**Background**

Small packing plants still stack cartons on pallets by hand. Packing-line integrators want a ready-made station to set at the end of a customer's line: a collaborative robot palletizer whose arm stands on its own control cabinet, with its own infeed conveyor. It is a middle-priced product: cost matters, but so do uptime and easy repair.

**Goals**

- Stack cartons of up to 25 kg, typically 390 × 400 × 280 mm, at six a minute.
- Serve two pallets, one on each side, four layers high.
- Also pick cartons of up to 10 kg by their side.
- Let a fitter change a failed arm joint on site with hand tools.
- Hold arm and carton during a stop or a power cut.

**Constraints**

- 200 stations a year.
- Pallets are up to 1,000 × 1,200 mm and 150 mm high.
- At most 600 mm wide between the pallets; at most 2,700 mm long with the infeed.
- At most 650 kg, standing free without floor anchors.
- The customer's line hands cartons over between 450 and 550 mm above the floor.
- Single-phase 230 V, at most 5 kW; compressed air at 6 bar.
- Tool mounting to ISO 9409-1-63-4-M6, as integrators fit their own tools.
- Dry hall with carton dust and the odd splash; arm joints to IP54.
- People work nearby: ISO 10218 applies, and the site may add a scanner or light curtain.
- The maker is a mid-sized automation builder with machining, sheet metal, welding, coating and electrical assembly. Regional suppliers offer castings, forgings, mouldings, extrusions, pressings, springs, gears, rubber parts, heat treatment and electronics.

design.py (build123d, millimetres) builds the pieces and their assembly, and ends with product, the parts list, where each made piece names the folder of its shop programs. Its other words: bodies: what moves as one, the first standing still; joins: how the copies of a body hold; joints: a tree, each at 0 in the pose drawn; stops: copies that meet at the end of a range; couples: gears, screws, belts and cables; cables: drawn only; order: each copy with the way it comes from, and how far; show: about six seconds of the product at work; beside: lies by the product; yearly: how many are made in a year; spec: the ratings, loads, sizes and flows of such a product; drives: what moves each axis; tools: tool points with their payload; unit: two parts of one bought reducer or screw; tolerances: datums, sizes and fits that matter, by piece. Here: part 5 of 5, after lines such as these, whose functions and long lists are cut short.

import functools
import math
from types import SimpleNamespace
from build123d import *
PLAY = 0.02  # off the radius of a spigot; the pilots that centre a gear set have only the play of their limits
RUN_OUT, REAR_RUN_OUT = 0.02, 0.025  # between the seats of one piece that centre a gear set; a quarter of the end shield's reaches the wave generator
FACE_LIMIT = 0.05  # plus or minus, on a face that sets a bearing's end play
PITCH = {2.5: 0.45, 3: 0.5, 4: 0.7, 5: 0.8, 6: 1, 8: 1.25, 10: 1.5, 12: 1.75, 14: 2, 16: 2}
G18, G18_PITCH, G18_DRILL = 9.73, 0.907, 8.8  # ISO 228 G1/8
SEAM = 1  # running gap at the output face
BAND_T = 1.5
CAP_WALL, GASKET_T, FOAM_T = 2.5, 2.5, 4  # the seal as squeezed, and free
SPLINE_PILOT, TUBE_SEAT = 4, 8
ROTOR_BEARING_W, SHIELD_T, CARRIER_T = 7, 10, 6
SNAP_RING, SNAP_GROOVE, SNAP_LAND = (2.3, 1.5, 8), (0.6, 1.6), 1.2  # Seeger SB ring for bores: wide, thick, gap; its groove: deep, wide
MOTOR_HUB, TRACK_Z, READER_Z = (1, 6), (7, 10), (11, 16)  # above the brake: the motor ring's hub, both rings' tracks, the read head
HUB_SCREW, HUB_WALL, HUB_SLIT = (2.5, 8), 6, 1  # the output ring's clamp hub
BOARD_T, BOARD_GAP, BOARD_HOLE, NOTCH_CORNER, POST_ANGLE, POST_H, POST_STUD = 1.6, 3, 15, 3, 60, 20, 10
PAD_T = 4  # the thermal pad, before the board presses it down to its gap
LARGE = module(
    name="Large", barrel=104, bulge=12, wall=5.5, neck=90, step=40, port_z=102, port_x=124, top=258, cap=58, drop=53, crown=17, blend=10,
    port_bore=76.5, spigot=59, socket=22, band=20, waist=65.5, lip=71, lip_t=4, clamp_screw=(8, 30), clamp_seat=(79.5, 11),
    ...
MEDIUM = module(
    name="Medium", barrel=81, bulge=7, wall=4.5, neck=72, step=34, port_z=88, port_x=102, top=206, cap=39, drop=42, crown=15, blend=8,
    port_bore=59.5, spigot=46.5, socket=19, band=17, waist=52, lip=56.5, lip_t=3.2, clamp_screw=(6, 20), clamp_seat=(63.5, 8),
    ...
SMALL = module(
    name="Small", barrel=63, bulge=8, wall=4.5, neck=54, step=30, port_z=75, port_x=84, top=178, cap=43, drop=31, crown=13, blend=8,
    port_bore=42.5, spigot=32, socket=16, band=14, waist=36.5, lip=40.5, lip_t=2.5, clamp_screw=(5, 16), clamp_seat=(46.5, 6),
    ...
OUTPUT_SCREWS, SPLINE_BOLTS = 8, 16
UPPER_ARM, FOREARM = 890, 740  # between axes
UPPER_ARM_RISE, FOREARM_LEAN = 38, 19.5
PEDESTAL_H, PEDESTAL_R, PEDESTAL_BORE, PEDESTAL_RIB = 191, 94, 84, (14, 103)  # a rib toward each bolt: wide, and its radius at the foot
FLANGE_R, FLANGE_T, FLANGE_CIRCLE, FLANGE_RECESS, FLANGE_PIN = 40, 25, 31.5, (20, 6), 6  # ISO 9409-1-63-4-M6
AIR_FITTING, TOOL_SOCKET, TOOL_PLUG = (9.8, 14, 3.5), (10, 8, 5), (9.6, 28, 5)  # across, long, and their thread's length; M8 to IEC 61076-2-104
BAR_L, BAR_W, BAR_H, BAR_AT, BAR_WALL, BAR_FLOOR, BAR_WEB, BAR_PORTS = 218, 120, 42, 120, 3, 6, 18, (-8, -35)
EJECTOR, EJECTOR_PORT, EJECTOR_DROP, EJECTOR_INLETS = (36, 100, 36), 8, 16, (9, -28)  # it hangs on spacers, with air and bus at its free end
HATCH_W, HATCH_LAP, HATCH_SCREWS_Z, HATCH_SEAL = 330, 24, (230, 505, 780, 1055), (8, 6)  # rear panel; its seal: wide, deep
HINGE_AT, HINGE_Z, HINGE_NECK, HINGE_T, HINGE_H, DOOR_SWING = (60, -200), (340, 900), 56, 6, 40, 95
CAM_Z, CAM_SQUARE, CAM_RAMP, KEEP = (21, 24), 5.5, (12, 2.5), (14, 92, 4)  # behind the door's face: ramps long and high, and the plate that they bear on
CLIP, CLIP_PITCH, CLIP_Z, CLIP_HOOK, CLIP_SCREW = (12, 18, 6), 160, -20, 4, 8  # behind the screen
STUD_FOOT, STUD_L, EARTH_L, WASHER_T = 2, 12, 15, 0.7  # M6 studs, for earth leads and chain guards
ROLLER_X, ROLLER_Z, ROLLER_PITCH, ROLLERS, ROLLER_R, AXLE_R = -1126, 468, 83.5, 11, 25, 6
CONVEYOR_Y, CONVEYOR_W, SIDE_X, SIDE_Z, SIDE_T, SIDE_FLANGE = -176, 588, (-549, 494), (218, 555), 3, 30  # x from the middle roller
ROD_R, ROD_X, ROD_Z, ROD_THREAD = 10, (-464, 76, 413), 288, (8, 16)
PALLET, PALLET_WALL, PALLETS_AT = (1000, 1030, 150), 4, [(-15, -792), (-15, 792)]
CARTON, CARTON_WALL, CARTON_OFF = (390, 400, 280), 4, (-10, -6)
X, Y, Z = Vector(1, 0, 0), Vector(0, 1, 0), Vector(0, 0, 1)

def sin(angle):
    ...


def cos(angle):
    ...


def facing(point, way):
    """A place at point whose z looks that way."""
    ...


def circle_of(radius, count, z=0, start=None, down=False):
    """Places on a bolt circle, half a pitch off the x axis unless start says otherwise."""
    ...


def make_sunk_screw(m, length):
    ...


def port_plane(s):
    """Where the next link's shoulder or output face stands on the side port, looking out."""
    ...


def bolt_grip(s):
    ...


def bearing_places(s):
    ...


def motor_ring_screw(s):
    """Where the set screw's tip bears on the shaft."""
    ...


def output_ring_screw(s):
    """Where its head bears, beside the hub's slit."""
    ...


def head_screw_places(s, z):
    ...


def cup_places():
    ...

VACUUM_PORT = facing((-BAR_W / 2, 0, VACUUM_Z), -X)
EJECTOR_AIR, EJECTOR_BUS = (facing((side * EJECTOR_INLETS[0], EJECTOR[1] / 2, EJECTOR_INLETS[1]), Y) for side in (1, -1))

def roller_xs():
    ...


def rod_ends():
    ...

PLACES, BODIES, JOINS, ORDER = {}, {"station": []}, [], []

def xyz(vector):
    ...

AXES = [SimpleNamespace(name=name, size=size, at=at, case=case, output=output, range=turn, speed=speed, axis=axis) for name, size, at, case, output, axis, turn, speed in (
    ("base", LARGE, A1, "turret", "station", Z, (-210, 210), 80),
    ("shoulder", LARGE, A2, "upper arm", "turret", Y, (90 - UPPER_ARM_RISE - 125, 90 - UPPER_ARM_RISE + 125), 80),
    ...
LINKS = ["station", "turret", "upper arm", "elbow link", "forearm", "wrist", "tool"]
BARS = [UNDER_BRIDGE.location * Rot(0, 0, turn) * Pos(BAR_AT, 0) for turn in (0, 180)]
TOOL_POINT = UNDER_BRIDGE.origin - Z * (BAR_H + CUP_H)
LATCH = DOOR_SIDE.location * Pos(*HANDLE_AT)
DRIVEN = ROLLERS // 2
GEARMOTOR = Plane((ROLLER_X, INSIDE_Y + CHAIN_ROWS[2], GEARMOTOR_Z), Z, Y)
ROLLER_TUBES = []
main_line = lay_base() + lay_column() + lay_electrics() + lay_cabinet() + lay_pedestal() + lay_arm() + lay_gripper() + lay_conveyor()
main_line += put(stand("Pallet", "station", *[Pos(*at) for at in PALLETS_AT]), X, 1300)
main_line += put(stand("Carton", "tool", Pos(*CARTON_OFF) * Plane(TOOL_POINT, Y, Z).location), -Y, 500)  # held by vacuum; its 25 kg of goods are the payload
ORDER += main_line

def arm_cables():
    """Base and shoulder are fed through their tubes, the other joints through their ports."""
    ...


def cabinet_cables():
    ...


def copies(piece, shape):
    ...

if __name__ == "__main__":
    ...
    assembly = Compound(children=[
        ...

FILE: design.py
        *copies("Countersunk screw M8x25", make_sunk_screw(8, 25)),  # Countersunk screw M8x25
    ])


# ---------------------------------------------------------------- product
BLUE, WHITE, CHARCOAL = "#8cc6d2 paint", "#f0f0ee paint", "#37383a paint"
ALU, STEEL, SHEET_STEEL = "aluminium 6061-T6", "mild steel S235", "steel DC01"


def made(name, material, finish):
    return {name: {"folder": name.lower().replace(" ", "_"), "material": material, "finish": finish}}


def bought(name, what, finish, material, grams=None, threads=(), **more):
    return {name: {"bought": what, "finish": finish, "material": material, **({"grams": grams} if grams else {}), **({"threads": list(threads)} if threads else {}), **more}}


def thread(place, d, depth, male=False, pitch=None):
    """From a place, depth down its z."""
    return {"male": male, "d": d, "pitch": pitch or PITCH[d], "from": xyz(place.position), "to": xyz((place * Pos(0, 0, -depth)).position)}


def standoff_threads(height, stud):
    return [thread(Location(), 3, stud, male=True), thread(Pos(0, 0, height), 3, 8)]


def module_pieces(s):
    n, g = s.name, s.grams
    gear = f"strain wave reducer, cup component set, size {s.gear}, ratio {s.ratio}"
    bearing = f"crossed roller bearing {2 * s.pilot:g}x{2 * s.bearing}x{s.bearing_w} with mounting holes, pitch circle {2 * s.race}, C0 {s.static_kn} kN"
    motor = f"frameless brushless servo motor {2 * s.stator} mm, 48 V {s.watts} W, with winding sensor"
    brake = f"spring-applied brake {s.brake} N m, 24 V {s.brake_watts} W"
    tail = f"ball bearing {s.tail_ball}-2RS, {2 * s.tail[0]:g}x{2 * s.tail[1]:g}x{s.tail[2]}"
    ball = f"ball bearing {s.ball}-2RS C3, {2 * s.shaft:g}x{2 * s.rotor_bearing:g}x{ROTOR_BEARING_W}"
    bolt_holes = [thread(place, s.bolt[0], bolt_grip(s) + 2 * PITCH[s.bolt[0]]) for place in circle_of(s.bolt_circle, SPLINE_BOLTS, s.bearing_z)]
    return (made(f"{n} housing", "aluminium A356", BLUE) | made(f"{n} cap", "ABS", "#1d1c1e plastic") | made(f"{n} output flange", "aluminium 7075-T6", "aluminium")
            | made(f"{n} cable tube", ALU, "aluminium") | made(f"{n} motor can", ALU, "aluminium") | made(f"{n} end shield", ALU, "aluminium")
            | made(f"{n} rotor shaft", "alloy steel 42CrMo4", "steel") | made(f"{n} board carrier", "aluminium 5052-H32", "aluminium") | made(f"{n} clamp half", "aluminium 7075-T6", "aluminium")
            | bought(f"{n} cap gasket", f"self-adhesive soft foam sealing strip {s.wall - 0.6:g} x {FOAM_T}, 10 kPa", "black rubber", "foam")
            | bought(f"{n} band", f"flat rubber ring {s.band} x {BAND_T}, bore {0.96 * 2 * (s.neck - BAND_T):.0f} before it is stretched on", "#8cc6d2 plastic", "rubber EPDM")
            | bought(f"{n} main bearing outer ring", bearing, "steel", "bearing steel 100Cr6", g["outer"], bolt_holes)
            | bought(f"{n} main bearing inner ring", bearing, "steel", "bearing steel 100Cr6", g["inner"])
            | bought(f"{n} lip seal", f"radial lip seal {2 * s.race}x{2 * s.race + 8}x4.5", "black rubber", "rubber NBR")
            | bought(f"{n} V-ring", f"V-ring VA for a {2 * s.tube:g} mm shaft, NBR", "black rubber", "rubber NBR")
            | bought(f"{n} O-ring", f"O-ring {2 * s.bearing - 3} x 1.5 NBR", "black rubber", "rubber NBR")
            | bought(f"{n} flexspline", gear, "steel", "alloy steel 42CrMo4", g["cup"]) | bought(f"{n} circular spline", gear, "blackened steel", "ductile iron", g["spline"])
            | bought(f"{n} wave generator", gear, "steel", "bearing steel 100Cr6", g["cam"])
            | bought(f"{n} stator", motor, "copper", "electrical steel M270-35A", g["stator"]) | bought(f"{n} rotor", motor, "blackened steel", "mild steel S235", g["rotor"])
            | bought(f"{n} rotor bearing inner ring", ball, "steel", "bearing steel 100Cr6", g["ball"]) | bought(f"{n} rotor bearing outer ring", ball, "steel", "bearing steel 100Cr6", g["ball"])
            | bought(f"{n} snap ring", f"snap ring for bores, Seeger SB {2 * s.rotor_bearing:g}", "blackened steel", "spring steel", flexible=True)
            | bought(f"{n} wave spring", f"wave spring for a {2 * s.rotor_bearing:g} mm bore, free height 4", "steel", "spring steel", 3)
            | bought(f"{n} brake", brake, "zinc steel", STEEL, g["brake"])
            | bought(f"{n} brake disc", brake, "brown plastic", STEEL, g["disc"])
            | bought(f"{n} motor encoder ring", f"magnetic encoder ring {2 * s.head_r + 12:g} mm on a set-screw hub", "blackened steel", "stainless steel 430", None,
                     [thread(motor_ring_screw(s) * Pos(0, 0, s.head_r + 6 - s.hub), 3, s.head_r + 6 - s.hub)])
            | bought(f"{n} output encoder ring", f"magnetic encoder ring {2 * s.head_r - 1:g} mm on a slit clamp hub", "blackened steel", "stainless steel 430", None,
                     [thread(output_ring_screw(s) * Pos(0, 0, -(HUB_WALL + HUB_SLIT) / 2), *HUB_SCREW)])
            | bought(f"{n} encoder read head", f"two-track absolute encoder read head for size {s.gear}, 3.3 V, SPI", "green plastic", "PBT-GF30", 6,
                     [thread(place, 3, READER_Z[1] - READER_Z[0]) for place in head_screw_places(s, s.carrier_z)])
            | bought(f"{n} tail bearing inner ring", tail, "steel", "bearing steel 100Cr6", g["tail"]) | bought(f"{n} tail bearing outer ring", tail, "steel", "bearing steel 100Cr6", g["tail"]))


def standard_pieces():
    norms = {"Cap screw": "ISO4762", "Button screw": "ISO7380", "Thread lock screw": "ISO7380", "Countersunk screw": "ISO10642", "Set screw": "ISO4026", "Nut": "ISO4032",
             "Thin nut": "ISO4035", "Nylon-insert nut": "ISO7040", "Clinch nut": "CLINCH", "Clinch stud": "STUD", "Gland": "GLAND", "Dowel": "ISO2338"}
    split = {name: name.rsplit(" ", 1) for name in PLACES}
    return {name: {"bought": f"{norms[words[0]]} {words[1]}"} | ({"finish": "zinc steel"} if words[0] == "Thread lock screw" else {}) for name, words in split.items() if words[0] in norms}


HINGE, LOCK = "concealed weld-on cabinet hinge, goose neck", "clip-in flush pull with quarter-turn latch for a double-bit key"
MAIN_SWITCH, GEARED = "rotary isolator, two poles, 230 V 32 A", "geared motor 230 V 120 W, 15:1, with encoder and 05B sprocket"
THERMAL_PAD = f"self-adhesive putty-type thermal gap pad {PAD_T} mm, 5 W/mK, relaxes to 10 kPa"
LEVELLER = "levelling foot 92 mm, M16 x 100, with non-slip pad"
CONTACTOR = "contactor 25 A, three poles and a mirror contact, coil 24 V, rail clip"
ROLLER_UNIT = "conveyor roller 50 mm with ball bearings and 05B sprockets"
PIECES = (
    module_pieces(LARGE) | module_pieces(MEDIUM) | module_pieces(SMALL) | standard_pieces()
    | made("Tool flange", "aluminium 7075-T6", "#2a2a2c paint") | made("Pedestal", "ductile iron", "#232325 paint")
    | made("Arm drive board", "FR4", "green plastic") | made("Wrist drive board", "FR4", "green plastic") | made("Long carrier leg", ALU, "aluminium") | made("Short carrier leg", ALU, "aluminium")
    | made("Upper arm shoulder end", ALU, BLUE) | made("Upper arm tube", ALU, BLUE) | made("Upper arm elbow end", ALU, BLUE)
    | made("Forearm root", ALU, BLUE) | made("Forearm tube", ALU, BLUE) | made("Forearm wrist end", ALU, BLUE)
    | made("Stem", ALU, "aluminium") | made("Bridge", ALU, CHARCOAL) | made("Cup bar", "aluminium 6063-T6", "aluminium")
    | made("Bar end cap", ALU, CHARCOAL) | made("Bar gasket", "rubber EPDM", "black rubber") | made("Harness clamp", "PA12", "white plastic")
    | made("Large harness bush", "rubber EPDM", "black rubber") | made("Medium harness bush", "rubber EPDM", "black rubber") | made("Tool harness bush", "rubber EPDM", "black rubber")
    | made("Deck", STEEL, CHARCOAL) | made("Base rail", STEEL, CHARCOAL) | made("Cross member", STEEL, CHARCOAL) | made("Outrigger", STEEL, CHARCOAL)
    | made("Outrigger lid", STEEL, CHARCOAL) | made("Skirt", STEEL, CHARCOAL) | made("Base front", STEEL, CHARCOAL) | made("Ballast plate", STEEL, CHARCOAL)
    | made("Foot block", STEEL, "zinc steel") | made("Column sole", STEEL, CHARCOAL) | made("Column", STEEL, CHARCOAL) | made("Column neck", STEEL, CHARCOAL) | made("Column head", STEEL, CHARCOAL)
    | made("Cabinet wall", SHEET_STEEL, WHITE) | made("Cabinet roof", SHEET_STEEL, WHITE) | made("Console", SHEET_STEEL, WHITE) | made("Rear panel", SHEET_STEEL, WHITE)
    | made("Rear corner", SHEET_STEEL, WHITE) | made("Near front corner", SHEET_STEEL, WHITE) | made("Far front corner", SHEET_STEEL, WHITE)
    | made("Near cleat", STEEL, WHITE) | made("Far cleat", STEEL, "zinc steel") | made("Latch keep", STEEL, WHITE) | made("Carton ramp", STEEL, WHITE) | made("Dock bracket", STEEL, CHARCOAL)
    | made("Door", SHEET_STEEL, WHITE) | made("Door frame", SHEET_STEEL, WHITE) | made("Door stiffener", STEEL, WHITE) | made("Electrical plate", "galvanised steel DX51D", "zinc steel")
    | made("Conveyor near side", STEEL, WHITE) | made("Conveyor far side", STEEL, WHITE) | made("Conveyor leg", STEEL, WHITE) | made("Leg tie", STEEL, WHITE)
    | made("Motor cradle", STEEL, WHITE) | made("Tie rod", STEEL, WHITE) | made("Chain guard", SHEET_STEEL, WHITE) | made("Guard block", STEEL, WHITE)
    | made("Chain tray", SHEET_STEEL, WHITE) | made("Left chain cover", SHEET_STEEL, WHITE) | made("Right chain cover", SHEET_STEEL, WHITE)
    | bought("Arm thermal pad", THERMAL_PAD, "pink rubber", "silicone") | bought("Wrist thermal pad", THERMAL_PAD + ", small", "pink rubber", "silicone")
    | bought("Large power coupling", "insulated bullet connector pair for 10 mm2, 80 A", "black plastic", "brass C360")
    | bought("Medium power coupling", "insulated bullet connector pair for 6 mm2, 50 A", "black plastic", "brass C360")
    | bought("Cap post", f"hexagon standoff M3 x {POST_H}, male-female, steel", "zinc steel", "free-cutting steel 11SMnPb30", None, standoff_threads(POST_H, POST_STUD))
    | bought("Air union", "straight push-in union for 6 mm tube", "blue plastic", "PBT-GF30", 4) | bought("Cable tie", "cable tie 2.5 x 150", "white plastic", "PA6")
    | bought("Clamp tie", "cable tie 2.5 x 100", "white plastic", "PA6")
    | bought("Board spacer", "spacer 3.2 x 6 x 3", "brass", "brass C360") | bought("Ejector spacer", f"spacer 4.3 x 8 x {EJECTOR_DROP}", "aluminium", ALU)
    | bought("Air fitting", "round push-in fitting M5 for 6 mm tube", "chrome", "brass C360", 4, [thread(Location(), 5, AIR_FITTING[2], True)])
    | bought("Tool socket", "M8 panel socket, four poles, M8 x 1, with leads", "chrome", "brass C360", 5,
             [thread(Location(), 8, TOOL_SOCKET[2], True, 1), thread(Pos(0, 0, TOOL_SOCKET[1]), 8, TOOL_SOCKET[1] - 1, False, 1)])
    | bought("Tool plug", "M8 cable plug, four pins", "black plastic", "PA6", 6, [thread(Location(), 8, TOOL_PLUG[2], True, 1)])
    | bought("Ejector plug", "M8 cable plug, four sockets", "black plastic", "PA6", 6, [thread(facing((0, 0, 0), -Z), 8, TOOL_PLUG[2] + 2, False, 1)])
    | bought("Window grommet", "blind grommet 80 x 26", "black rubber", "rubber EPDM")
    | bought("Ejector", "compact vacuum ejector, 24 V 2 W, with normally open valve, blow-off, vacuum switch and CAN node", "#2a2a2c plastic", "PA6-GF30", 260,
             [thread(EJECTOR_BUS * Pos(0, 0, TOOL_PLUG[2]), 8, TOOL_PLUG[2], True, 1)])
    | bought("Suction cup", "bellows suction cup 30 mm, 2.5 folds, G1/8 nipple with flow valve", "#1c58e0 plastic", "silicone", 12,
             [thread(Pos(0, 0, BAR_FLOOR), G18, BAR_FLOOR, True, G18_PITCH)])
    | bought("Push-in fitting", "push-in fitting G1/8 for 8 mm tube", "chrome", "brass C360", 12, [thread(Location(), G18, 6, True, G18_PITCH)])
    | bought("Levelling foot", LEVELLER, "#dcdcdc plastic", "PA6-GF30", 420, [thread(Pos(0, 0, 120), 16, 87, True)]) | bought("Foot pad", LEVELLER, "grey rubber", "rubber NBR")
    | bought("Door seal", "self-adhesive soft foam door seal 16 x 5.5, 10 kPa", "black rubber", "foam")
    | bought("Rear panel seal", f"self-adhesive soft foam sealing strip {HATCH_SEAL[0]} x {HATCH_SEAL[1]}, 10 kPa", "black rubber", "foam")
    | bought("Hinge bracket", HINGE, "steel", STEEL) | bought("Hinge arm", HINGE, "steel", STEEL)
    | bought("Door handle", LOCK, "#3a3a3c plastic", "PA6-GF30") | bought("Door latch", LOCK, "blackened steel", STEEL, None, [thread(facing((0, 0, -CAM_Z[1]), -Z), 4, 10)])
    | bought("Latch cam", "cranked cam 44 mm with lead-in ramps, for a quarter-turn latch", "zinc steel", STEEL)
    | bought("Weld stud", "weld stud M6 x 12", "copper", STEEL, None, [thread(Pos(0, 0, STUD_L), 6, STUD_L - STUD_FOOT, True)])
    | bought("Toothed washer", "toothed lock washer DIN 6797 A 6.4", "zinc steel", "spring steel")
    | bought("Touch screen", "panel touch screen 300 x 276, 24 V 15 W", "#e6f0fa plastic", "PC", 2600)
    | bought("Screen clip", "panel mounting clip M4 for the touch screen", "zinc steel", STEEL, None, [thread(Pos(0, CLIP_SCREW, CLIP[2]), 4, CLIP[2])])
    | bought("Push button", "flush push button switch 16 mm, 24 V", "#55565a plastic", "stainless steel 304", 18, [thread(Location(), 16, 16, True, 1)])
    | bought("Stop button", "emergency stop button 16 mm, two opening contacts", "red plastic", "PA6", 22, [thread(Location(), 16, 16, True, 1)])
    | bought("Isolator plate", MAIN_SWITCH, "#e4e4e0 plastic", "PA6", 30, [thread(Location(), 22, 16, True, 1.5)])
    | bought("Lock nut M22", "lock nut M22 x 1.5", "grey plastic", "PA6", None, [thread(Pos(0, 0, 5), 22, 5, False, 1.5)])
    | bought("Isolator knob", MAIN_SWITCH, "#d8322c plastic", "PA6", 12) | bought("Isolator", MAIN_SWITCH, "grey plastic", "PA6", 190)
    | bought("Filter fan", "filter fan 150 mm, IP54, 24 V 5 W, clip-in", "#e4e4e0 plastic", "ABS", 450) | bought("Outlet grille", "outlet filter 150 mm, IP54, clip-in", "#e4e4e0 plastic", "ABS", 160)
    | bought("Mains inlet", "IEC 60309 appliance inlet, 230 V 32 A, 2P+E, flange 75 x 75", "blue plastic", "PA6", 150)
    | bought("Air inlet", "bulkhead air coupling M16 x 1", "chrome", "brass C360", 40, [thread(Location(), 16, 22, True, 1)])
    | bought("Guard socket", "M12 panel socket, eight poles, M16 x 1, for a safety scanner or light curtain", "chrome", "brass C360", 25, [thread(Location(), 16, 22, True, 1)])
    | bought("DIN rail", "DIN rail TH35 x 7.5", "zinc steel", "galvanised steel DX51D") | bought("Rail stop", "snap-on end bracket, rail clip", "grey plastic", "PA6", 14)
    | bought("Arm supply", "power supply 230 V to 48 V, 3000 W, fan-cooled, on mounting ears", "aluminium", ALU, 4000)
    | bought("Filter regulator", "air filter regulator G1/4 with gauge", "grey plastic", "zinc", 380)
    | bought("Breaker", "circuit breaker, two poles, 230 V 25 A, rail clip", "white plastic", "PA6", 240)
    | bought("Mains filter", "mains filter 230 V 25 A, rail clip", "zinc steel", STEEL, 650)
    | bought("Logic breaker", "circuit breaker, one pole and neutral, 230 V 6 A, rail clip", "white plastic", "PA6", 120)
    | bought("Conveyor breaker", "circuit breaker, one pole and neutral, 230 V 4 A, rail clip", "white plastic", "PA6", 120)
    | bought("Contactor", CONTACTOR, "dark grey plastic", "PA6", 480) | bought("Second contactor", CONTACTOR, "dark grey plastic", "PA6", 480)
    | bought("Battery unit", "uninterruptible supply 24 V 10 A with a 1.3 Ah lead battery, rail clip", "aluminium", ALU, 2200)
    | bought("Fuse terminals", "terminal blocks with 24 V fuses of 2 A, 4 A and 4 A, rail clip", "grey plastic", "PA6", 160)
    | bought("Logic supply", "power supply 230 V to 24 V, 240 W, rail clip", "aluminium", ALU, 1000)
    | bought("Stop relay", "two-channel safety controller 24 V with monitored reset, contactor feedback, guard and supply inputs and delayed outputs, rail clip", "yellow plastic", "PA6", 300)
    | bought("Mains monitor", "undervoltage relay 230 V, self-powered, opens under 185 V within 20 ms, rail clip", "white plastic", "PA6", 70)
    | bought("Arm supply monitor", "undervoltage relay 48 V DC, self-powered, opens under 42 V within 20 ms, rail clip", "white plastic", "PA6", 70)
    | bought("Terminal block", "terminal blocks 76 A with fuses of 63 A and 1 A, rail clip", "grey plastic", "PA6", 350)
    | bought("Controller", "robot motion controller 24 V 40 W with CAN FD, rail clip", "#2a2a2c paint", ALU, 1600)
    | bought("PLC", "PLC 24 V, 16 inputs and 16 outputs, rail clip", "grey plastic", "ABS", 450)
    | bought("Conveyor drive", "motor inverter 230 V 200 W, rail clip", "dark grey plastic", "ABS", 600)
    | bought("Brake chopper", "brake chopper 48 V with resistor and capacitor bank, rail clip", "aluminium", ALU, 1100)
    | bought("Leg foot", "ribbed tube insert 40 x 40", "white plastic", "HDPE", 16)
    | bought("Roller axle", ROLLER_UNIT, "zinc steel", STEEL, None, [thread(place, *ROD_THREAD) for place in rod_ends()])
    | bought("Roller", ROLLER_UNIT, "chrome", STEEL, 1300) | bought("Drive roller", ROLLER_UNIT, "chrome", STEEL, 1350)
    | bought("Roller chain", "roller chain 05B, 38 links", "blackened steel", STEEL, 55) | bought("Drive chain", "roller chain 05B, 82 links", "blackened steel", STEEL, 118)
    | bought("Gearmotor", GEARED, "#e4e4e0 paint", "aluminium A380", 4600) | bought("Gearmotor shaft", GEARED, "steel", "steel C45", 150)
    | bought("Shim pack", "slotted shims 35 x 20, five of 1 mm", "steel", "stainless steel 304")
    | bought("Carton sensor", "diffuse photoelectric sensor 24 V, holes 25.4 apart", "#2a2a2c plastic", "ABS", 20)
    | bought("Pallet", "plastic pallet", "#454648 plastic", "HDPE", prop=True) | bought("Carton", "empty corrugated carton", "#c8b08a paint", "card", prop=True))


def reach_to(x, z):
    """Shoulder, elbow and pitch, as turns from the pose drawn, that bring the upright tool x outward and z upward."""
    out = UPPER_ARM * cos(UPPER_ARM_RISE) + FOREARM * sin(FOREARM_LEAN) + x
    up = UPPER_ARM * sin(UPPER_ARM_RISE) - FOREARM * cos(FOREARM_LEAN) + z
    span = math.hypot(out, up)
    rise = math.degrees(math.atan2(up, out) + math.acos((UPPER_ARM**2 + span**2 - FOREARM**2) / (2 * UPPER_ARM * span)))
    bent = math.degrees(math.acos((UPPER_ARM**2 + FOREARM**2 - span**2) / (2 * UPPER_ARM * FOREARM)))
    shoulder, elbow = rise - UPPER_ARM_RISE, bent - (90 - UPPER_ARM_RISE + FOREARM_LEAN)
    return {"shoulder": round(shoulder, 1), "elbow": round(elbow, 1), "wrist pitch": round(-shoulder - elbow, 1)}

def limits(datum, *features, faces=()):
    """A datum point, and round features as (radius, place of their axis, limit); a fourth number is the run-out to the first of them. faces: points on those that set an end play."""
    radius, place, *_ = features[0]
    return {"general": "ISO 2768-mK", "datums": [list(datum), xyz((place * Pos(0, radius)).position)],
            "features": [{"at": xyz(place.position), "d": 2 * radius, "size": size, "ra": 1.6} | dict(zip(["position"], run_out)) for radius, place, size, *run_out in features]
            + [{"at": xyz(point), "place": FACE_LIMIT} for point in faces]}


def socket_fit(s, frame):
    return s.spigot, frame * Pos(0, 0, 2 - s.socket), "H8"


def spigot_fit(s):
    return s.spigot - PLAY, Pos(0, 0, 2 - s.socket), "h7"


def module_tolerances(s):
    """Gear set and main bearing come with h6 rims and H6 bores, and slip into a housing at 50 C. Each lip is gauged to 0.03 over its flank."""
    return {f"{s.name} housing": limits((s.neck - 2, 0, SEAM), (s.bearing, Pos(0, 0, s.bearing_z / 2), "H6"), (s.spline, Pos(0, 0, s.spline_z + 2), "H6", RUN_OUT),
                                        socket_fit(s, port_plane(s).location)),
            f"{s.name} output flange": limits((s.race, 0, 0), spigot_fit(s), (s.pilot + PLAY, Pos(0, 0, -4), "H8")),
            f"{s.name} cable tube": limits(((s.tube_bore + s.pilot) / 2, 0, -TUBE_SEAT), (s.pilot, Pos(0, 0, s.bearing_z), "h6"), (s.tube_seat, Pos(0, 0, s.carrier_z), "h7")),
            f"{s.name} end shield": limits((s.can - 2, 0, s.shield_z), (s.stator, Pos(0, 0, s.shield_z - 1.5), "h6"), (s.rotor_bearing, Pos(0, 0, s.shield_z + 3), "H6", REAR_RUN_OUT)),
            f"{s.name} rotor shaft": limits((s.shaft + 0.8, 0, s.snap_z), *[(s.shaft + 0.005, place * Pos(0, 0, 3), "js5") for place in bearing_places(s)],
                                            (s.shaft - 0.5 + s.tight, Pos(0, 0, s.can_z - 3), "h6", RUN_OUT), (s.hub + s.tight, Pos(0, 0, s.ring_z), "h6")),
            f"{s.name} board carrier": limits((0, s.tail[1] + 15, 0), (s.tail[1] + PLAY, Pos(0, 0, CARRIER_T / 2), "H8")),
            f"{s.name} motor can": limits((s.spline - 1.5, 0, s.can_z), (s.cup + 3, Pos(0, 0, s.can_z - 1), "h6"), (s.ball_seat, Pos(0, 0, s.can_z + 6), "H6", RUN_OUT),
                                          (s.stator, Pos(0, 0, s.stator_z + 5), "H6", RUN_OUT),
                                          faces=[(s.rotor_bearing - 1, 0, s.ball_z), (s.rotor_bearing + SNAP_GROOVE[0] / 2, 0, s.snap_z + SNAP_GROOVE[1])])}


TOLERANCES = module_tolerances(LARGE) | module_tolerances(MEDIUM) | module_tolerances(SMALL) | {
    "together": [["Pedestal", "Column head"]],
    **{piece: limits((0, s.lip - 2, s.joint_z), spigot_fit(s)) for piece, s in (("Upper arm shoulder end", LARGE), ("Upper arm elbow end", MEDIUM), ("Forearm wrist end", SMALL))},
    "Forearm root": limits((0, MEDIUM.lip - 2, -MEDIUM.joint_z), socket_fit(MEDIUM, Rot(180, 0, 0))),
    "Pedestal": limits((PEDESTAL_BORE + 4, 0, 0), socket_fit(LARGE, Pos(0, 0, PEDESTAL_H))),
    "Tool flange": limits((SMALL.race, 0, 0), (FLANGE_RECESS[0], Pos(0, 0, 3 - FLANGE_T), "H7"), (FLANGE_R, Pos(0, 0, -FLANGE_T / 2), "h8"))}


def hinge(name, parent, child, at, axis, **more):
    return {"name": name, "type": "hinge", "on": parent, "moves": child, "at": xyz(at), "axis": xyz(axis), **more}


def rotor_ratio(j, parent):
    """Against its housing the rotor turns the other way from the output."""
    return -j.size.ratio if j.case == parent else j.size.ratio


TO_PALLET = PALLET[2] + CARTON[2] + 3 - TOOL_POINT.Z
roller_chain = [{"follows": f"roller {k + 1}", "drive": f"roller {n + 1}", "between": [ROLLER_TUBES[k][1], ROLLER_TUBES[n][1]], "belt": f"Roller chain-{min(k, n) + 1}"}
                for k, n in [(k, k + 1) for k in range(DRIVEN - 1, -1, -1)] + [(k, k - 1) for k in range(DRIVEN + 1, ROLLERS)]]

product = {
    "name": "Cobot palletizer: six-axis robot arm on a column cabinet",
    "yearly": 200,
    "pieces": PIECES,
    "bodies": BODIES,
    "joins": JOINS,
    "joints": [
        *[hinge(j.name, parent, child, j.at.origin, j.axis, range=list(j.range)) for j, parent, child in zip(AXES, LINKS, LINKS[1:])],
        *[hinge(j.name + " rotor", j.case, j.name + " rotor", j.at.origin, j.axis) for j in AXES],
        hinge("door", "station", "door", (*HINGE_AT, HINGE_Z[0]), -Z, range=[0, DOOR_SWING], after={"latch": 90}, holds_by="hand"),
        hinge("latch", "door", "latch", LATCH.position, Y, range=[0, 90], holds_by=["Latch cam-1", "Latch keep-1"]),  # its stops are inside the lock
        hinge("conveyor", "station", "conveyor drive", GEARMOTOR.origin, Y),
        *[hinge(f"roller {k + 1}", "station", f"roller {k + 1}", (ROLLER_X + x, CONVEYOR_Y, ROLLER_Z), Y) for k, x in enumerate(roller_xs())]],
    "stops": [{"joint": "door", "at": 0, "between": ["Door-1", "Door frame-1"]}, {"joint": "door", "at": DOOR_SWING, "between": ["Hinge arm-1", "Door seal-1"]}],
    "couples": [
        *[{"follows": j.name + " rotor", "drive": j.name, "ratio": rotor_ratio(j, parent), "between": j.cam + j.cup, "unit": True} for j, parent in zip(AXES, LINKS)],
        {"follows": f"roller {DRIVEN + 1}", "drive": "conveyor", "between": ["Drive roller-1", "Gearmotor shaft-1"], "belt": "Drive chain-1"}, *roller_chain],
    "drives": [
        *[{"joint": j.name, "by": j.stator + j.rotor, "rated": j.size.rated, "peak": j.size.peak, "speed": j.speed, "brake": True} for j in AXES],
        {"joint": "conveyor", "by": ["Gearmotor-1", "Gearmotor shaft-1"], "rated": 9, "peak": 14, "speed": 560, "brake": False}],
    "tools": [{"on": "Bridge-1", "at": xyz(TOOL_POINT), "payload_kg": 25}],  # 30 kg with the gripper
    # Mains, 230 V 18 A: inlet, isolator, 25 A breaker, filter; from there through a 6 A breaker to the logic supply, and through both contactors to the arm supply
    # and, behind a 4 A breaker, to the conveyor's inverter.
    # 48 V 62 A: arm supply, 63 A fuse, brake chopper; a red and a black core of 10 mm2 to base and shoulder, and behind the 40 A fuse on the shoulder's board 6 mm2 from
    # board to board. Each core ends in an insulated ring lug on a screw terminal. The arm boards give their motors (three orange cores) 40 A, and 70 A at peak; the wrist boards 10 and 25 A.
    # 24 V 10 A: logic supply, battery unit, fuse terminals. 4 A go to controller, screen, PLC, fan and stop relay; 2 A to the bus; 4 A through the third pole of both contactors to the brakes' rail.
    # The minus sides of 24 V and 48 V are joined once, by a black core from terminal block to fuse terminals.
    # The grey bus has ten cores: 24 V and its 0 V (0.4 A), CAN, two torque-off lines, and two of 0.34 mm2 each for the brakes' rail and for its return (3.3 A, so 1.7 A on a 3 A contact).
    # It runs through all boards; 24 V and CAN go on through the tool flange's socket to the ejector, so that the vacuum holds in a stop. The brakes' return meets no board's ground,
    # and the 0 V meets it only through a 0.2 A resettable fuse, so that no motor current can take a thin core.
    # Each board switches its brake (black) on that rail, and reads its winding's sensor (white) and its read head (grey).
    # Stop button and guard socket each open both channels of the stop relay. It tells controller and PLC at once, and 0.4 s later drops both torque-off lines and both contactors, whatever the
    # software does and whatever is left on the 48 V: line A shuts each board's gate supply, line B its gate drivers, and the brakes lose their rail. Only the reset button
    # starts it again, and only if both mirror contacts show the contactors open and every board has read both lines back as off. Start button and carton sensor go to the PLC.
    # A monitor on the mains and one on the 48 V (behind 1 A, and passed over for 2 s after a reset) trip the stop relay with no delay: the brakes close, and nothing restarts without a reset.
    # To free a person, with or without mains: the brake release button, while it is held, puts the battery on the brakes' rail, and the joint chosen on the screen lets go in short pulses; torque stays off.
    # Green: earth, to a stud on each of plate, deck, wall, door and rear panel, and through the gearmotor's cable to the conveyor. Blue: air at 6 bar, from inlet by regulator to ejector.
    # A lead of several cores is drawn as one cable, without its plug, lugs or duct
    "cables": arm_cables() + cabinet_cables(),
    "order": ORDER,
    "show": [
        {"move": {**reach_to(60, 450), "conveyor": 720}, "seconds": 1.2},
        {"move": {"base": 45, "forearm roll": 20, "tool turn": -20}, "seconds": 0.8},
        {"move": {**reach_to(-60, 0), "base": 90, "forearm roll": 0, "tool turn": -90}, "seconds": 1.2},
        {"move": reach_to(-60, TO_PALLET), "seconds": 1},
        {"move": reach_to(60, 450), "seconds": 1.2},
        {"move": {"base": -105, "tool turn": 105}, "seconds": 2.6},
        {"move": {"base": 0, "tool turn": 0, "conveyor": 1440}, "seconds": 1.4},
        {"move": reach_to(0, 0), "seconds": 1}],
    "beside": ["Pallet-1", "Pallet-2"],
    "tolerances": TOLERANCES,
    "spec": {"grams": 550000, "volts": 230, "watts": 5000, "mates": [["Tool flange-1", f"PCD {2 * FLANGE_CIRCLE:g}"]],
             "ip": 54,  # of the joints; the cabinet's seams are closed with sealant and foam against a splash
             "flows": [{"of": "air", "bar": -0.6, "in": xyz((BARS[0] * cup_places()[-1] * Pos(0, 0, -4)).position), "out": xyz((BARS[0] * VACUUM_PORT).position), "bore": 3}]},
}
